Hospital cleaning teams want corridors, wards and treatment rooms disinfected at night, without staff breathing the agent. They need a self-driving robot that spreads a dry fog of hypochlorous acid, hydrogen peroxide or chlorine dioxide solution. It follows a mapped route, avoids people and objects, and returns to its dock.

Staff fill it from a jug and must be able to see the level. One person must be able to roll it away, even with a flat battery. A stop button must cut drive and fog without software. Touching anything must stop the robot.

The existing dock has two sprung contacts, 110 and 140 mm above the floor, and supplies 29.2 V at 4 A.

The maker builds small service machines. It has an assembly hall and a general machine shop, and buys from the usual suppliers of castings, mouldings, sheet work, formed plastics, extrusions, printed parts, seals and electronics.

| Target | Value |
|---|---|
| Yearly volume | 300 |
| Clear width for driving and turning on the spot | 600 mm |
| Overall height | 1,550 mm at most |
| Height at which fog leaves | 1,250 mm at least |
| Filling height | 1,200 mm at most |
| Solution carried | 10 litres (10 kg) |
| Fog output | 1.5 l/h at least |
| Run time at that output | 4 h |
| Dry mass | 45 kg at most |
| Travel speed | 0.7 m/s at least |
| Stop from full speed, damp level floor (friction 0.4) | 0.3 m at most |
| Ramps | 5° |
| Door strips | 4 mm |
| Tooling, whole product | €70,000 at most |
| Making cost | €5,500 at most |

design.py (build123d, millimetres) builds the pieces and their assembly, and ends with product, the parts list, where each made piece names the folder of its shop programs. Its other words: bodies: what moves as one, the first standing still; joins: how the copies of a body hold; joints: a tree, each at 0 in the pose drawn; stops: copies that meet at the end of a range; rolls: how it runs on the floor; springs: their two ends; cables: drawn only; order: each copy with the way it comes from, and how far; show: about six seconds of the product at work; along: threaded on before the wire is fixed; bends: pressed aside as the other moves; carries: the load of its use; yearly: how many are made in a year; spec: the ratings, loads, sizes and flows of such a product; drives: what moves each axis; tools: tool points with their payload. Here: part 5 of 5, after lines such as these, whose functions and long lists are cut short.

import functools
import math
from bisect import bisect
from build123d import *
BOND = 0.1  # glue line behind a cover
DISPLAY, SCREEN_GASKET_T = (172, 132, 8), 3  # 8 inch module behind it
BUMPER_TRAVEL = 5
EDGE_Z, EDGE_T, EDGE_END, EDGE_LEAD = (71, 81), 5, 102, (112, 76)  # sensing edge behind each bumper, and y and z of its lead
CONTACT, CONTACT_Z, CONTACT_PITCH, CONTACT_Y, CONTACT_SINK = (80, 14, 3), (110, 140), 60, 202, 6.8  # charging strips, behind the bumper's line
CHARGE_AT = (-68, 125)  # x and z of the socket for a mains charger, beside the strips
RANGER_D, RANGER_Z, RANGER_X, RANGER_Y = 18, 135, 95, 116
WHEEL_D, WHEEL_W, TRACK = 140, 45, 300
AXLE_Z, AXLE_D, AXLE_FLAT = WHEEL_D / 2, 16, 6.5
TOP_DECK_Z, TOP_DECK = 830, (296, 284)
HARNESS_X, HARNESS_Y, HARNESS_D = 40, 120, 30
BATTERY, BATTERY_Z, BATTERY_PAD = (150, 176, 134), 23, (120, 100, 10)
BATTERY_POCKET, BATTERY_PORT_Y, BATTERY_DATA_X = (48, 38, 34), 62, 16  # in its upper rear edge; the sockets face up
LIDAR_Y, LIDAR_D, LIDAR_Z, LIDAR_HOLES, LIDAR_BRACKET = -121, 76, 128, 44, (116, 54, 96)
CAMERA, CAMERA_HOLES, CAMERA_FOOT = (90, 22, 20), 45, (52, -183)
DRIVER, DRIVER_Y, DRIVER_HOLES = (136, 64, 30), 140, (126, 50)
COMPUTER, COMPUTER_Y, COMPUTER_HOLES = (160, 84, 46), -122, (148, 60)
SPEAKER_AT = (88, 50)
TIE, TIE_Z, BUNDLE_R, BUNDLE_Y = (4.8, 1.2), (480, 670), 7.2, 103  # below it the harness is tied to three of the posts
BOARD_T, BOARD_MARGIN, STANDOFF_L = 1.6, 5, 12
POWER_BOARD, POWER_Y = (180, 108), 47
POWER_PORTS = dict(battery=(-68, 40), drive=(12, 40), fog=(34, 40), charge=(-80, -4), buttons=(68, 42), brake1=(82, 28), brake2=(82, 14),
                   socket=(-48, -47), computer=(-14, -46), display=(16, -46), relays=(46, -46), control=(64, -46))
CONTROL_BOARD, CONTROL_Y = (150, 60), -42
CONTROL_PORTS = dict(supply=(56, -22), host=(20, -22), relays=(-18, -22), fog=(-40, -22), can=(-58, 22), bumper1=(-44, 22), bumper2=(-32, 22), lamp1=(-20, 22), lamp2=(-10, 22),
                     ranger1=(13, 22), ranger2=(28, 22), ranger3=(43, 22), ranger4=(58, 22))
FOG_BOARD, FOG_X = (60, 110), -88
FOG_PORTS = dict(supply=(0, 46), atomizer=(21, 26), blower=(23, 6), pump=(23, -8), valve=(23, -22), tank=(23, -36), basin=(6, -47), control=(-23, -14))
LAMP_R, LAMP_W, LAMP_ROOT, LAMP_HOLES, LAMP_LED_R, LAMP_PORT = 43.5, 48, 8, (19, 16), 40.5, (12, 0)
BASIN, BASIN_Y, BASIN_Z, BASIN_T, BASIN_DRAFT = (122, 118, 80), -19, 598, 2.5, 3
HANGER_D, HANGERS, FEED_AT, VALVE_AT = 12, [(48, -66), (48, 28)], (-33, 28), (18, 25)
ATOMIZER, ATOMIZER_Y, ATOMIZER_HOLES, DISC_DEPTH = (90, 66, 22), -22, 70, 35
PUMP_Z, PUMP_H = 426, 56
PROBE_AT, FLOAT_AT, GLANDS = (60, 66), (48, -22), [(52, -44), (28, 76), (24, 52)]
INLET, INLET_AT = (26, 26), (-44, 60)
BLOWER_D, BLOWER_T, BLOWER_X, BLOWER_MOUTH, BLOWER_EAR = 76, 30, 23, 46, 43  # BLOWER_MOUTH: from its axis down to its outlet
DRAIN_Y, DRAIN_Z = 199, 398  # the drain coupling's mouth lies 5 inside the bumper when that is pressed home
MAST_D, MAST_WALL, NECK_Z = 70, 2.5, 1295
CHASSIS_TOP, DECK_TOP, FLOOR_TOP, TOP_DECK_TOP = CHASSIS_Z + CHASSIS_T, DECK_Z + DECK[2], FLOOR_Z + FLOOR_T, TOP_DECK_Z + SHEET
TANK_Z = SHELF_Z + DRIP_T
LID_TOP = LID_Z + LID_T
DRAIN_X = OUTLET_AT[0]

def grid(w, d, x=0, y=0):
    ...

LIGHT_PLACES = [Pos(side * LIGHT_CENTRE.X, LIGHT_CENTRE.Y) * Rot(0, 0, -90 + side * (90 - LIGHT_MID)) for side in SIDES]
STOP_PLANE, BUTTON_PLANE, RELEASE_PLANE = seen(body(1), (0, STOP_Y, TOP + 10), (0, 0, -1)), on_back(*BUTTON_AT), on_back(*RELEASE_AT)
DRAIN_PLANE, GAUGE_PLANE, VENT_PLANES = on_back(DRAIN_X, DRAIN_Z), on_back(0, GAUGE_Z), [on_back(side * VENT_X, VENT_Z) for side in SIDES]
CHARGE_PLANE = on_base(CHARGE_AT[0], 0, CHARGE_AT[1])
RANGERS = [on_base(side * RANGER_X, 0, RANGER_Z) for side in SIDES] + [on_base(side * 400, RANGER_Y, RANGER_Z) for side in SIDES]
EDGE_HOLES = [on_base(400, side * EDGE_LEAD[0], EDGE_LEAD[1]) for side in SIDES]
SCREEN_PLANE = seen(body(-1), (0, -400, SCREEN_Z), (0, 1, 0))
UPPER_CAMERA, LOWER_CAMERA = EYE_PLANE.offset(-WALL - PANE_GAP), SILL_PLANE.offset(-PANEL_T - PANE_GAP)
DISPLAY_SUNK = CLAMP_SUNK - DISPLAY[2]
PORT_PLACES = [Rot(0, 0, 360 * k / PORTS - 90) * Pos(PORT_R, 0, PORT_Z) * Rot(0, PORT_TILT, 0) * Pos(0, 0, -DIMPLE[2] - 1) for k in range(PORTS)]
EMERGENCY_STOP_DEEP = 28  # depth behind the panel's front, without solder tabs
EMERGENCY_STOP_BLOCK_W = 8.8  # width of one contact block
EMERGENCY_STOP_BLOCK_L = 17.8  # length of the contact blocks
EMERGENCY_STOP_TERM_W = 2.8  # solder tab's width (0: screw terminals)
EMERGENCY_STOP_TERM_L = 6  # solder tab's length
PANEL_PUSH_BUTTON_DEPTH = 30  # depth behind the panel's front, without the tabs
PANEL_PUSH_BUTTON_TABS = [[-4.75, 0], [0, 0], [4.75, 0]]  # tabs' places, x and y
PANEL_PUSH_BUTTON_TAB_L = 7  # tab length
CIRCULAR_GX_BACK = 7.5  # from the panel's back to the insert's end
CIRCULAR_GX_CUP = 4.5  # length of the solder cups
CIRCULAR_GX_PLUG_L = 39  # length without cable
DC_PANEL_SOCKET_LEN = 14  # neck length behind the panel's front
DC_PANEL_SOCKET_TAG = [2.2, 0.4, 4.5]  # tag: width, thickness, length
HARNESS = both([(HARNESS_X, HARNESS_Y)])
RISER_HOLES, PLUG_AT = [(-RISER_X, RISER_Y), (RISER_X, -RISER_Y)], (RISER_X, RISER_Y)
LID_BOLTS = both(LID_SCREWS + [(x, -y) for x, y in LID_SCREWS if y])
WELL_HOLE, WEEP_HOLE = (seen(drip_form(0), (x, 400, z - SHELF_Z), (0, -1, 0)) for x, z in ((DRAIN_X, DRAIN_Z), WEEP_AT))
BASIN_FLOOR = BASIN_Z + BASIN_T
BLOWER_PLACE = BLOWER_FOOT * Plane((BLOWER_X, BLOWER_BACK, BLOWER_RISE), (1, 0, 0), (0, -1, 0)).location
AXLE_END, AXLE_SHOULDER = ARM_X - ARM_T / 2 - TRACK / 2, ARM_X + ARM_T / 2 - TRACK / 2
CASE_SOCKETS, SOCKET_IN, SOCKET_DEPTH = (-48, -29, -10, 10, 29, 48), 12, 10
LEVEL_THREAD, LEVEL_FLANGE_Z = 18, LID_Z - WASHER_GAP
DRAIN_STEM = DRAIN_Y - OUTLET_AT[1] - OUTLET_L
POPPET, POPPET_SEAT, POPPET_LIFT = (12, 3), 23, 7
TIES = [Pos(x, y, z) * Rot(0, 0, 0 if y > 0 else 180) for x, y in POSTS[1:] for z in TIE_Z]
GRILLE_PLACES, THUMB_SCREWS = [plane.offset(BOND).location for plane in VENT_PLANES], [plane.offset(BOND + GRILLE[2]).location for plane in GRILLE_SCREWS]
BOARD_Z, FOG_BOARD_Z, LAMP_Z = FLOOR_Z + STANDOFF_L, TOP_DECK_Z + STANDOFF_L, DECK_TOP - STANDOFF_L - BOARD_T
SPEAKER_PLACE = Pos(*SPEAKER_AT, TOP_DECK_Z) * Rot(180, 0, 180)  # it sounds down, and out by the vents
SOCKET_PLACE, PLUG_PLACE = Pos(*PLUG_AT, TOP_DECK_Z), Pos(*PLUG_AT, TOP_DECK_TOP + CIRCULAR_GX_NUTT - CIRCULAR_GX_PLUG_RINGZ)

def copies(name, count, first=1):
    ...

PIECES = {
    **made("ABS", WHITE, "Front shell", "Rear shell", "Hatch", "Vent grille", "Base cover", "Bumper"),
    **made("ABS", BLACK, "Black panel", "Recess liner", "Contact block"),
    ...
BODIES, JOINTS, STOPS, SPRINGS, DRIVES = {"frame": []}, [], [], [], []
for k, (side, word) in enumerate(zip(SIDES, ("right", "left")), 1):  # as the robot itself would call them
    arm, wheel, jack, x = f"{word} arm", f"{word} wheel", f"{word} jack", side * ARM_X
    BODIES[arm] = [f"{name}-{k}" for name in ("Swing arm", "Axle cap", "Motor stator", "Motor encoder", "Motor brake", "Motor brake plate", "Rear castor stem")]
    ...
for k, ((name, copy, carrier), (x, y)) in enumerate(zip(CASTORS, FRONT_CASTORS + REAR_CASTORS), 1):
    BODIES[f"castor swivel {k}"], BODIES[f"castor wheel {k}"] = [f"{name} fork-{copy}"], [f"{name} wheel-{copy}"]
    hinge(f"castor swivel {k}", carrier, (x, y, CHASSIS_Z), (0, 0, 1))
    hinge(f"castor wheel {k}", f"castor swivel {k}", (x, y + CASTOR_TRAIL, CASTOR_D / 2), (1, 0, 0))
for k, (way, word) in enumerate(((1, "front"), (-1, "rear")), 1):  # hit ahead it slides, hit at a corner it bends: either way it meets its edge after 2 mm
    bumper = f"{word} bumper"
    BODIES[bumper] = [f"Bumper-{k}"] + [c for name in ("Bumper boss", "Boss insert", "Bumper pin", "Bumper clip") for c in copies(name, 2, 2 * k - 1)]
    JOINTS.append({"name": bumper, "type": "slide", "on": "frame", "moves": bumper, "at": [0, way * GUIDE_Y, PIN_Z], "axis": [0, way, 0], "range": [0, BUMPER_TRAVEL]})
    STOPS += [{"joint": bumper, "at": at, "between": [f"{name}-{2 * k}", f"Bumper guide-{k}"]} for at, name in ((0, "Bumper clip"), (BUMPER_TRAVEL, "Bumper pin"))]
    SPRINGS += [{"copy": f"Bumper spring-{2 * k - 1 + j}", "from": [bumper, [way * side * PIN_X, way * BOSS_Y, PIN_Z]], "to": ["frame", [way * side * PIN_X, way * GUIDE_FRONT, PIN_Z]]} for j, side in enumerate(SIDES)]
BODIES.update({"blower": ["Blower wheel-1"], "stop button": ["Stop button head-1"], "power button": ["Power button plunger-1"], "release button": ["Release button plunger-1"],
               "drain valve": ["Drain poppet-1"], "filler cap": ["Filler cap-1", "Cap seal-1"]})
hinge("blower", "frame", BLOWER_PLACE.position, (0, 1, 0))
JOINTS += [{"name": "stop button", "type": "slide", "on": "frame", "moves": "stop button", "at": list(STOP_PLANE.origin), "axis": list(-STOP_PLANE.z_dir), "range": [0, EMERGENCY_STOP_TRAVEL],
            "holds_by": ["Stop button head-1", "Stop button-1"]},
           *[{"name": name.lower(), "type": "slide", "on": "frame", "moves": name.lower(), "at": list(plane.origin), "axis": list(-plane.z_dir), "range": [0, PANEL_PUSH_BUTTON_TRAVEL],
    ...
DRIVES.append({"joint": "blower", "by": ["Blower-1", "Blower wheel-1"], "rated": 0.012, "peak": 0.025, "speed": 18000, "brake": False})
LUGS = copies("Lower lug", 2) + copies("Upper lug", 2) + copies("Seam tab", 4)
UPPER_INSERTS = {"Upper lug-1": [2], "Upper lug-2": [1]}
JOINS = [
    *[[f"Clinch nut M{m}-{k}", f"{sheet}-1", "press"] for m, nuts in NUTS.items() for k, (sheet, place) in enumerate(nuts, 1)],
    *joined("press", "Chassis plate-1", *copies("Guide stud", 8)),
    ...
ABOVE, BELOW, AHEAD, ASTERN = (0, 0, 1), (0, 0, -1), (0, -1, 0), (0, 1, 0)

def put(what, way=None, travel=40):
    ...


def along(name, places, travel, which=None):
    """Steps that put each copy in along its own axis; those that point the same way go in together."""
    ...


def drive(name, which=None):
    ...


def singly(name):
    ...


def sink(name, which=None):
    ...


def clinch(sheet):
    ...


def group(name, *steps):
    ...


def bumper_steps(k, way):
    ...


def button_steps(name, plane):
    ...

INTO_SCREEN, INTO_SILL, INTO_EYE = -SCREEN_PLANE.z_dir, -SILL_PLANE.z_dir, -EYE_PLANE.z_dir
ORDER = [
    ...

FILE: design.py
    *bumper_steps(1, 1), *bumper_steps(2, -1),
    put(copies("Gap post", 4) + copies("Body spacer", 4), ABOVE),
    group("floor", put("Body floor-1"), *clinch("Body floor"), put(copies("Board standoff", 12, 5), BELOW, 14), put(copies("Floor grommet", 2), ABOVE, 10), put(copies("Frame post", 4), ABOVE), *drive("Post foot screw")),
    put("@floor", ABOVE), *drive("Floor bolt"), *drive("Gap post screw"),
    put(["Power board-1", "Control board-1", "Computer-1"], ABOVE), *drive("Board screw"), *drive("Computer screw"),
    put("Tank shelf-1", ABOVE, 460), *drive("Shelf screw"), put(copies("Slot nut", 4), ABOVE, 110),
    {"put": copies("Cable tie", len(TIES)), "in_place": "tied"},
    group("basin", put("Basin-1"), put("Atomizer-1", ABOVE, 90), *drive("Atomizer screw"), put("Return valve-1", BELOW, 12), put("Valve nut-1", ABOVE, 90)),
    group("blower", put("Blower bracket-1"), *clinch("Blower bracket"), put(["Blower-1", "Blower wheel-1"], ASTERN, 10), *drive("Blower screw")),
    group("lid", put("Tank lid-1"), put(copies("Basin hanger", 4), BELOW, 14), put("Feed pipe-1", BELOW, 10), put("Baffle-1", BELOW, 10), put(copies("Level seal", 2), BELOW, 10),
          put(["Tank level sender-1", "Basin level switch-1"], BELOW, 22), put(copies("Level nut", 2), ABOVE, 10),
          put("@basin", BELOW, 220), *drive("Basin screw"), put("Pump-1", BELOW, 14), put(copies("Gland", 3), ABOVE, 10), put("Blower gasket-1", ABOVE, 10),
          put("@blower", ABOVE, 10), *drive("Blower bracket screw"), put("Lid spigot-1", ABOVE, 12), put("Filler pipe-1", ABOVE, 10), put("Filler funnel-1", ABOVE, 20), put("Funnel gasket-1", ABOVE, 10)),
    group("tank", put("Tank-1"), put(copies("Tank insert", len(LID_BOLTS)), ABOVE, 12), put("Tank outlet-1", BELOW, 10),
          put("Lid gasket-1", ABOVE, 10), put(copies("Lid spacer", len(LID_BOLTS)), ABOVE, 10), put("@lid", ABOVE, 310), *singly("Lid screw")),
    group("fog unit", put("Drip tray-1"), put("Tray grommet-1", WELL_HOLE.z_dir, 10), put("Weep pipe-1", ASTERN, 10), put("@tank", ABOVE, 60),
          put(["Drain coupling-1", "Drain poppet-1"], ASTERN, 50)),  # made up with a spanner and tried for leaks on the bench; it stays in the tank
    group("socket", put("Mast socket-1"), *[put(seal, ABOVE, 50) for seal in copies("Mast seal", 2)], put("Riser-1", BELOW, 30)),
    group("sleeve", put("Riser sleeve-1"), put("Sleeve clip-1", BELOW, 20), put("Sleeve clip-2", ABOVE, 20)),
    group("upper camera", put("Camera mount-1"), put("Depth camera-2", -INTO_EYE, 10), *drive("Upper camera screw"), put("Camera mask-2", -INTO_EYE, 10)),
    group("top deck", put("Top deck-1"), *clinch("Top deck"), put(copies("Board standoff", 4, 17), BELOW, 14), put(copies("Deck grommet", 2), ABOVE, 10), put("Fog board-1", ABOVE), *drive("Fog board screw"),
          put([f"Button socket{part}-1" for part in ("", " insert", " pins")], BELOW, 14), put("Button socket nut-1", ABOVE, 12), put("@socket", ABOVE, 70), *drive("Socket screw"), put("@sleeve", BELOW, 20),
          put([f"Speaker {part}-1" for part in ("frame", "magnet", "cone", "terminals")], BELOW), *drive("Speaker screw"), put("@upper camera", ABOVE), *drive("Mount screw")),
    put("@top deck", ABOVE, 180), *drive("Post head screw"),
    {**put("@fog unit", ASTERN, 340), "aside": {copy: [0, 0, 20] for copy in ("Riser sleeve-1", *copies("Sleeve clip", 2))}},  # it goes in, and comes out for service, at the back
    *[step for k, way in ((1, AHEAD), (2, ASTERN)) for step in (group(f"strap {k}", put(f"Tank strap-{k}"), put(f"Strap pad-{k}", BELOW, 10)), put(f"@strap {k}", way, 60))], *singly("Tank strap screw"),
    *[group(lug, put(lug), *sink("Lug insert", [k]), *sink("Upper lug insert", UPPER_INSERTS.get(lug, []))) for k, lug in enumerate(LUGS, 1)],
    group("front", put("Front shell-1"), put("Black panel-1", ASTERN), put("Upper window-1", INTO_EYE, 30), put("Screen gasket-1", INTO_SCREEN, 10), put(copies("Screen rail", 2), INTO_SCREEN, 10),
          *sink("Rail insert"), put(["Display-1", "Touch glass-1"], INTO_SCREEN, 20), put("Screen clamp-1", INTO_SCREEN, 20), *drive("Screen screw"), *[put(f"@{lug}", ASTERN) for lug in LUGS],
          put(copies("Seam tape", 2), ASTERN, 12)),
    {"put": ["@front"], "path": [[0, -15, 0], [0, 0, 4], [0, -245, 0]]}, *drive("Lug screw"), *singly("Upper lug screw"),
    put([f"Button plug{part}-1" for part in ("", " ring", " insert", " contacts")], ABOVE, 14),
    group("rear", put("Rear shell-1"), *sink("Hatch insert"), *sink("Grille insert"), put(["Intake duct-1", "Filter seat-1", "Level window-1"], AHEAD, 10), put("Drain grommet-1", DRAIN_PLANE.z_dir, 10),
          put(["Stop button-1", "Stop button head-1"], STOP_PLANE.z_dir, 20), put("Stop button nut-1", -STOP_PLANE.z_dir, 20), put("Stop button contacts-1", -STOP_PLANE.z_dir, 10),
          *button_steps("Power button", BUTTON_PLANE), *button_steps("Release button", RELEASE_PLANE)),
    put("@rear", ASTERN, 220), *drive("Seam screw"),
    group("hatch", put("Hatch-1"), put("Hatch seal-1", AHEAD, 10)), put("@hatch", ASTERN, 20), *drive("Hatch screw"),
    *along("Air filter", GRILLE_PLACES, 10), *along("Vent grille", GRILLE_PLACES, 10), *along("Grille screw", THUMB_SCREWS, 8),
    group("filler cap", put("Filler cap-1"), put("Cap seal-1", BELOW, 12)), put("@filler cap", ABOVE),
    group("head cap", put("Head cap-1"), *along("Nozzle", PORT_PLACES, 12), put("Deflector-1", BELOW, 12)),
    group("mast", put("Mast-1"), put("Collar seal-1", BELOW, 180), put("Head bowl-1", ABOVE, 30), put("@head cap", ABOVE, 30)), put("@mast", ABOVE, 190),
    put("Battery-1", BELOW, 150), put("Battery tray-1", BELOW, 60), *drive("Tray screw"),  # last in and first out: its leads reach out of its bay
]

BEND = 3.5  # radius of a cable's bends, in its diameters


def lead(d, colour, *points, body=None):
    """A cable along straight runs between the points; with a body, its first point moves with that and its first bend hangs free."""
    points = [Vector(p) for p in points]
    ways = [(b - a).normalized() for a, b in zip(points, points[1:])]
    marks = [(points[0], ways[0])]
    for corner, into, out in zip(points[1:], ways, ways[1:]):
        reach = BEND * d * math.tan(math.radians(into.get_angle(out)) / 2)
        marks += [(corner - into * reach, into), (corner + out * reach, out)]
    marks = [mark for mark, after in zip(marks, marks[1:] + [(points[-1], None)]) if mark is marks[0] or (after[0] - mark[0]).length > 1] + [(points[-1], ways[-1])]
    through = [["frame", [round(v, 2) for v in point], [round(v, 4) for v in way]] for point, way in marks]
    if body:
        through[:3] = [[body, *through[0][1:]]]
    return {"d": d, "finish": f"{colour} rubber", "through": through}


def twin(start, *points):
    """Two thin wires side by side, which start along x and end along z."""
    return [lead(1.2, colour, Vector(start) + Vector(0, k, k), *[Vector(p) + Vector(k, k, k) for p in points[:-1]], Vector(points[-1]) + Vector(k, k, 0)) for colour, k in (("white", -0.7), ("black", 0.7))]


def plug(x, y, z, height):
    """Down from that height into a socket that faces up."""
    return [(x, y, height), (x, y, z)]


def power(name, height, pin=0):
    return plug(POWER_PORTS[name][0] + pin, POWER_Y + POWER_PORTS[name][1], BOARD_Z + BOARD_T, height)


def control(name, height):
    return plug(CONTROL_PORTS[name][0], CONTROL_Y + CONTROL_PORTS[name][1], BOARD_Z + BOARD_T, height)


def fog(name, height):
    return plug(FOG_X + FOG_PORTS[name][0], FOG_PORTS[name][1], FOG_BOARD_Z + BOARD_T, height)


def computer(k, height):
    return plug(CASE_SOCKETS[k], COMPUTER_Y + COMPUTER[1] / 2 - SOCKET_IN, FLOOR_TOP + COMPUTER[2] - SOCKET_DEPTH, height)


def driver(k, height):
    return plug(CASE_SOCKETS[k], DRIVER_Y - DRIVER[1] / 2 + SOCKET_IN, CHASSIS_TOP + DRIVER[2] - SOCKET_DEPTH, height)


def shaft(hole, dx, dy, z0, z1):
    """Straight up or down through a grommet, off its middle by dx and dy."""
    return [(hole[0] + dx, hole[1] + dy, z) for z in (z0, z1)]


def climb(hole, dx, dy, z0, z1):
    """Up to a grommet of the top deck, drawn against the post where it is tied."""
    x, y, tied = hole[0] + dx, hole[1] + dy, math.copysign(BUNDLE_Y, hole[1]) + dy
    return [(x, y, z0), (x, y, TIE_Z[0] - 70), (x, tied, TIE_Z[0] - 15), (x, tied, TIE_Z[1] + 15), (x, y, TIE_Z[1] + 70), (x, y, z1)]


def out_of(plane, x, y, z, way, length):
    return [plane.from_local_coords(Vector(x, y, z) + Vector(way) * k) for k in (0, length)]


def from_fog(name, height, y, low):
    """From the fog board round the mast, and down through the slot of the top deck, so that the lead leaves with the tank."""
    return [*fog(name, height)[::-1], (FOG_X + FOG_PORTS[name][0], y, height), (0, y, height), (0, y, low)]


def from_plug(k, plane, tag, way):
    """One of the buttons' eight wires: from the plug round a service loop, which lets the rear shell come back far enough to unscrew it, to its solder tag."""
    dx, dy, _ = Vector(2.5, 0).rotate(Axis.Z, 45 * k)
    loop = [(*PLUG_AT, 890), (96, -20, 890), (96, -20, 946), *way]
    start = Vector(*PLUG_AT, PLUG_PLACE.position.Z + CIRCULAR_GX_PLUG_L) + Vector(dx, dy)
    return lead(1.6, "yellow" if plane is STOP_PLANE else "grey", start, *[Vector(p) + Vector(dx, dy, 2 * k - 7) for p in loop], *out_of(plane, *tag, (0, 0, -1), 16)[::-1])


POWER_HOLE, SIGNAL_HOLE = HARNESS
FOG_RISER, SCREEN_RISER = RISER_HOLES
LAMP_LEADS = [plug(*tuple((place * Pos(*LAMP_PORT)).position)[:2], LAMP_Z, 143)[::-1] for place in LIGHT_PLACES]
RANGER_LEADS = [out_of(plane, 0, 0, -16, (0, 0, -1), 16) for plane in RANGERS]
BUMPER_LEADS = [out_of(plane, 0, 0, BOND, (0, 0, -1), 22) for plane in EDGE_HOLES]
STOP_TAGS = [(x, y, -EMERGENCY_STOP_DEEP - EMERGENCY_STOP_TERM_L) for x, y in grid(EMERGENCY_STOP_BLOCK_W, EMERGENCY_STOP_BLOCK_L - 1.6 * EMERGENCY_STOP_TERM_W)]
BUTTON_TAGS = [(x, y, -PANEL_PUSH_BUTTON_DEPTH - PANEL_PUSH_BUTTON_TAB_L) for x, y in PANEL_PUSH_BUTTON_TABS[:2]]
BUTTON_WIRES = [*[(STOP_PLANE, tag, [(48, 112, 962)]) for tag in STOP_TAGS],
                *[(BUTTON_PLANE, tag, []) for tag in BUTTON_TAGS], *[(RELEASE_PLANE, tag, [(50, 104, 916), (-40, 98, 916)]) for tag in BUTTON_TAGS]]

BATTERY_PORT_Z = BATTERY_Z + BATTERY[2] - BATTERY_POCKET[2]
LEVEL_WAYS = [[*from_fog("tank", 886, 124, 760), *plug(*PROBE_AT, LEVEL_FLANGE_Z + LEVEL_THREAD, 760)],
              [*from_fog("basin", 892, 130, 766), (76, 90, 766), (70, 0, 766), *plug(*FLOAT_AT, LEVEL_FLANGE_Z + LEVEL_THREAD, 766)]]

# Rails, all from the 25.6 V 30 Ah pack (29.2 V on charge) through the power board's 30 A fuse:
#   drive 25.6 V, 16 A at the motors' peak: relays K1 and K2 in series to the servo driver, 2 x 15 A; one lead to each hub motor, with its phases, encoder and thermistor
#   brakes 25.6 V, 2 x 0.25 A: from the stop button's second contact through a MOSFET, or from the release button; one lead to each hub motor's brake
#   fog   25.6 V, 5.6 A: both relays and a 10 A fuse to the fog board; its controller and four MOSFETs switch atomizer 4.7 A, blower 0.3 A, pump 0.2 A and valve 0.1 A
#   12 V, 2.4 A: converter U1 to the display and the computer, which feeds the lidar in its Ethernet lead and both cameras by USB
#   5 V, 0.5 A: converter U2 to the control board, which feeds the lamps and rangers
# The power button switches both converters and feeds the stop button, whose two NC contacts each feed one relay's coil; the computers stay on after a stop.
# Stop button, power button and a tripped pack each drop both relays and both brakes at once, with no software between. Full, the tyres carry 195 N as they brake, with
# 78 N on a damp floor (friction 0.4): 0.5 s from 0.8 m/s, against the 41 N of a 5 degree ramp, which it takes at 0.3 m/s. While the release button is held the brakes
# are lifted, and the robot can be pushed. Without current, thirteen turns of both jack screws lift the drive wheels, and it rolls on its four castors.
# The control board closes the relays only after a start is confirmed on the screen, it has charged the drive rail by a pulse that the power board ends within a second,
# and the point between the relays reads neither rail (a welded contact). It drives at 0.3 m/s2, backward at 0.2 m/s at most, and slows to 0.1 m/s near what its sensors see.
# At a tenth of the charge it shuts the computer down and lets both converters drop, until the charger is plugged in or the power button is switched off and on.
# It measures the sensing edges' end resistors, so that a broken lead stops the robot as a touch does, and reads both levels through the fog board (it stops the fog
# at 1 litre, and chimes at 10 while the tank is filled). On CAN it commands the driver and reads the pack's charge counter and temperature, and it reports to the computer, which shows the tank's level on the screen.
# The charging strips and the charging socket are each dead behind a fuse and a diode until the dock or a mains charger feeds them, with 4 A; the control board senses that.
# Both charging leads end in female XT30 plugs with the same poles, which fit no output of the power board.
# The blower's lead has a third core for its tacho, and the fog stops when the pulses do. Blower, pump and valve have XH plugs; the level leads' PH plugs fit no output.
CABLES = [
    *[lead(4.5, colour, *plug(pin, BATTERY_PORT_Y, BATTERY_PORT_Z, 142)[::-1], (pin, y, 142), (pin, y, 84), (-72, y, 84), (-72, y, z), *shaft(POWER_HOLE, dx, -6, z, 256), *power("battery", 256, -pin))
      for colour, pin, y, z, dx in (("black", -3.6, 93.6, 132, 1), ("red", 3.6, 98.8, 138, -4))],  # their loop lets the pack down to be unplugged
    lead(3, "grey", *plug(BATTERY_DATA_X, BATTERY_PORT_Y, BATTERY_PORT_Z, 137)[::-1], (BATTERY_DATA_X, 92, 137), (BATTERY_DATA_X, 92, 78), (70, 100, 78), (70, 100, 122), *driver(3, 122)),
    *[lead(3, "black", (side * (TRACK / 2 + AXLE_END - 4.5), -5.5, AXLE_Z + 16), (side * 88, -5.5, 135), (side * 116, 58, 135), *way, *shaft(POWER_HOLE, dx, 0, way[-1][2], height), *power(port, height), body=f"{word} arm")
      for side, word, port, dx, height, way in ((-1, "right", "brake1", -8.5, 250, [(-116, 116, 131)]), (1, "left", "brake2", -3, 246, [(116, 132, 120), (60, 148, 118), (-20, 144, 118)]))],
    *[lead(3.5, colour, (0, CONTACT_Y, z), (0, 178, z), *shaft(POWER_HOLE, dx, 6, max(z, 132), height), *power("charge", height, pin))
      for colour, z, dx, height, pin in (("red", CONTACT_Z[1], -5, 266, -2.5), ("black", CONTACT_Z[0], 0, 271, 2.5))],
    lead(3.5, "black", *out_of(CHARGE_PLANE, 0, 0, -DC_PANEL_SOCKET_LEN - DC_PANEL_SOCKET_TAG[2], (0, 0, -1), 16), *shaft(POWER_HOLE, -9.2, 5.3, CHARGE_AT[1], 277), *power("socket", 277, -2.5)),
    lead(7, "black", *power("drive", 262)[::-1], *shaft(POWER_HOLE, 7, 1, 262, 140), *driver(1, 115)),
    *[lead(6, "black", (side * (TRACK / 2 + AXLE_END - 4.5), 0, AXLE_Z + 16), (side * 84, 0, 128), (side * 110, 55, 128), (side * 109, HARNESS_Y, 119), *driver(k, 119), body=f"{word} arm")
      for side, k, word in ((-1, 0, "right"), (1, 5, "left"))],
    lead(4, "grey", *control("can", 258)[::-1], *shaft(SIGNAL_HOLE, -7, 0, 258, 135), *driver(4, 115)),
    lead(4.5, "blue", (10, LIDAR_Y - 30, 144), (10, -167, 144), (82, -167, 144), (82, 0, 144), (107, 44, 144), (107, 100, 144), *shaft(SIGNAL_HOLE, 6, -6, 144, 284), *computer(4, 284)),
    lead(4, "black", *out_of(LOWER_CAMERA, 30, CAMERA[1] / 2, -10, (0, 1, 0), 15), (88, -155, 122), (88, -60, 144), (88, -2, 144), (113, 42, 144), (113, 106, 137), *shaft(SIGNAL_HOLE, 0, -7.5, 137, 291), *computer(2, 291)),
    *twin(*BUMPER_LEADS[0], (140, -EDGE_LEAD[0], 115), (78.5, -100, 119), (78.5, -60, 130), (78.5, 96, 130), *shaft(SIGNAL_HOLE, -1, -2.5, 130, 263), *control("bumper1", 263)),
    *twin(*BUMPER_LEADS[1], (140, EDGE_LEAD[0], 129), *shaft(SIGNAL_HOLE, 3.5, -0.5, 129, 267), *control("bumper2", 267)),
    lead(3, "white", *LAMP_LEADS[0], (-110, -90, 152), (-110, 98, 152), (10, 96, 151), *shaft(SIGNAL_HOLE, -5.5, -5.5, 151, 253), *control("lamp1", 253)),
    lead(3, "white", *LAMP_LEADS[1], (110, -90, 152), (110, 104, 152), *shaft(SIGNAL_HOLE, 9, -0.5, 151, 271), *control("lamp2", 271)),
    lead(3, "grey", *RANGER_LEADS[0], (-50, 150, 151), *shaft(SIGNAL_HOLE, -5, 6, 151, 275), *control("ranger1", 275)),
    lead(3, "grey", *RANGER_LEADS[1], *shaft(SIGNAL_HOLE, 4, 8, RANGER_Z, 279), *control("ranger2", 279)),
    lead(3, "grey", *RANGER_LEADS[2], (-60, 142, 146), (0, 140, 146), *shaft(SIGNAL_HOLE, -1.5, 3, 146, 297), *control("ranger3", 297)),
    lead(3, "grey", *RANGER_LEADS[3], *shaft(SIGNAL_HOLE, 8, 4.5, 141, 275), *control("ranger4", 275)),
    lead(4, "black", *power("control", 243)[::-1], *control("supply", 243)),
    lead(4, "black", *power("computer", 268)[::-1], *computer(0, 268)),
    lead(3.5, "grey", *control("host", 262)[::-1], *computer(3, 262)),
    lead(6, "black", *power("fog", 238)[::-1], (4, 102, 238), (-96, 102, 238), *climb(FOG_RISER, 2, -3, 238, 880), *fog("supply", 880)),
    lead(4, "grey", *control("fog", 280)[::-1], *climb(FOG_RISER, -3, 3, 280, 870), *fog("control", 870)),
    lead(6, "black", *computer(5, 274)[::-1], *climb(SCREEN_RISER, -2, -3, 274, 866), *out_of(SCREEN_PLANE, 55, 10, -20, (1, 0, 0), 36)[::-1]),
    lead(4, "black", *power("display", 248)[::-1], *climb(SCREEN_RISER, 0, 4, 248, 856), *out_of(SCREEN_PLANE, 55, -10, -20, (1, 0, 0), 36)[::-1]),
    lead(4, "black", *computer(1, 300)[::-1], *climb(SCREEN_RISER, 5, -1, 300, 770), (85, -142, 806), *out_of(UPPER_CAMERA, CAMERA[0] / 2, 0, -10, (1, 0, 0), 40)[::-1]),
    lead(3, "grey", *out_of(SCREEN_PLANE, 44, 0, -DISPLAY_SUNK - DISPLAY[2] - 12, (0, 0, -1), 18), (SPEAKER_AT[0], -10, 849), (SPEAKER_PLACE * Pos(0, -23, -19.25)).position),
    lead(6, "yellow", *power("buttons", 258)[::-1], *climb(PLUG_AT, 0, 0, 258, TOP_DECK_Z - CIRCULAR_GX_BACK - CIRCULAR_GX_CUP)),
    *[from_plug(k, *wire) for k, wire in enumerate(BUTTON_WIRES)],
    lead(3.5, "grey", *power("relays", 254)[::-1], *control("relays", 254)),
    lead(5.5, "black", *from_fog("atomizer", 864, 102, 790), (58, 102, 790), (58, -10, 790), *shaft(GLANDS[0], 0, 0, 790, 690), *plug(40, -48, BASIN_FLOOR + ATOMIZER[2] + 3, 650)),
    lead(4, "black", *from_fog("pump", 875, 110, 771), *shaft(GLANDS[1], 0, 0, 771, 540), *plug(FEED_AT[0] + 8, FEED_AT[1] + 10, PUMP_Z + 41, 495)),
    lead(4, "black", *from_fog("valve", 881, 117, 779), (46, 90, 779), *shaft(GLANDS[2], 0, 0, 779, 660), *plug(VALVE_AT[0], VALVE_AT[1] + 28, BASIN_Z - 6, 615)),
    lead(3, "black", *from_fog("blower", 870, 94, 822), (-24, 94, 822), *out_of(Plane(BLOWER_PLACE), 0, BLOWER_D / 2, BLOWER_T / 2, (0, 1, 0), 12)[::-1]),
    *[lead(1.6, colour, *[Vector(p) + Vector(k, k, 0) for p in way]) for colour, k in (("white", -0.7), ("black", 0.7)) for way in LEVEL_WAYS],
]

product = {
    "name": "Dry-fog disinfection robot",
    "yearly": 300,
    "pieces": PIECES,
    "bodies": BODIES,
    "joins": JOINS,
    "joints": JOINTS,
    "stops": STOPS,
    "springs": SPRINGS,
    "bends": [[f"Sensing edge-{k}", f"Bumper-{k}"] for k in (1, 2)],
    "drives": DRIVES,
    "rolls": {"along": [0, -1, 0], "wheels": [["right wheel", "Tyre-1"], ["left wheel", "Tyre-2"], *[[f"castor wheel {k}", *BODIES[f"castor wheel {k}"]] for k in range(1, 5)]]},
    "tools": [{"on": "Tank-1", "at": [0, 0, TANK_Z + 90], "payload_kg": 10}],
    "carries": [{"on": ["Tank-1"], "newtons": 100}],
    "cables": CABLES,
    "order": ORDER,
    "show": [{"light": True, "seconds": 0.5},
             {"move": {"roll": 600, "blower": 2160}, "seconds": 2.5},
             {"move": {"front bumper": BUMPER_TRAVEL, "blower": 2520}, "seconds": 0.4},
             {"move": {"front bumper": 0, "blower": 3240, **{f"castor swivel {k}": 180 for k in range(1, 5)}}, "seconds": 0.8},
             {"move": {"roll": 0, "blower": 5400}, "seconds": 2.2}],
    "spec": {"size": [385, 420, 1403], "grams": 38000, "volts": 25.6, "watts": 190, "run_hours": 4,
             "flows": [{"of": "air", "bar": 0.002, "in": [*INLET_AT, LID_TOP + 4], "out": list((Pos(0, 0, NECK_Z + 1) * PORT_PLACES[0]).position), "bore": 14},
                       {"of": "water", "bar": 0.03, "in": [DRAIN_X, DRAIN_Y - DRAIN_STEM, DRAIN_Z], "out": [DRAIN_X, DRAIN_Y - 4, DRAIN_Z],
                        "open": {"drain valve": POPPET_LIFT}, "shut": {"drain valve": 0}, "bore": 6}]},
}
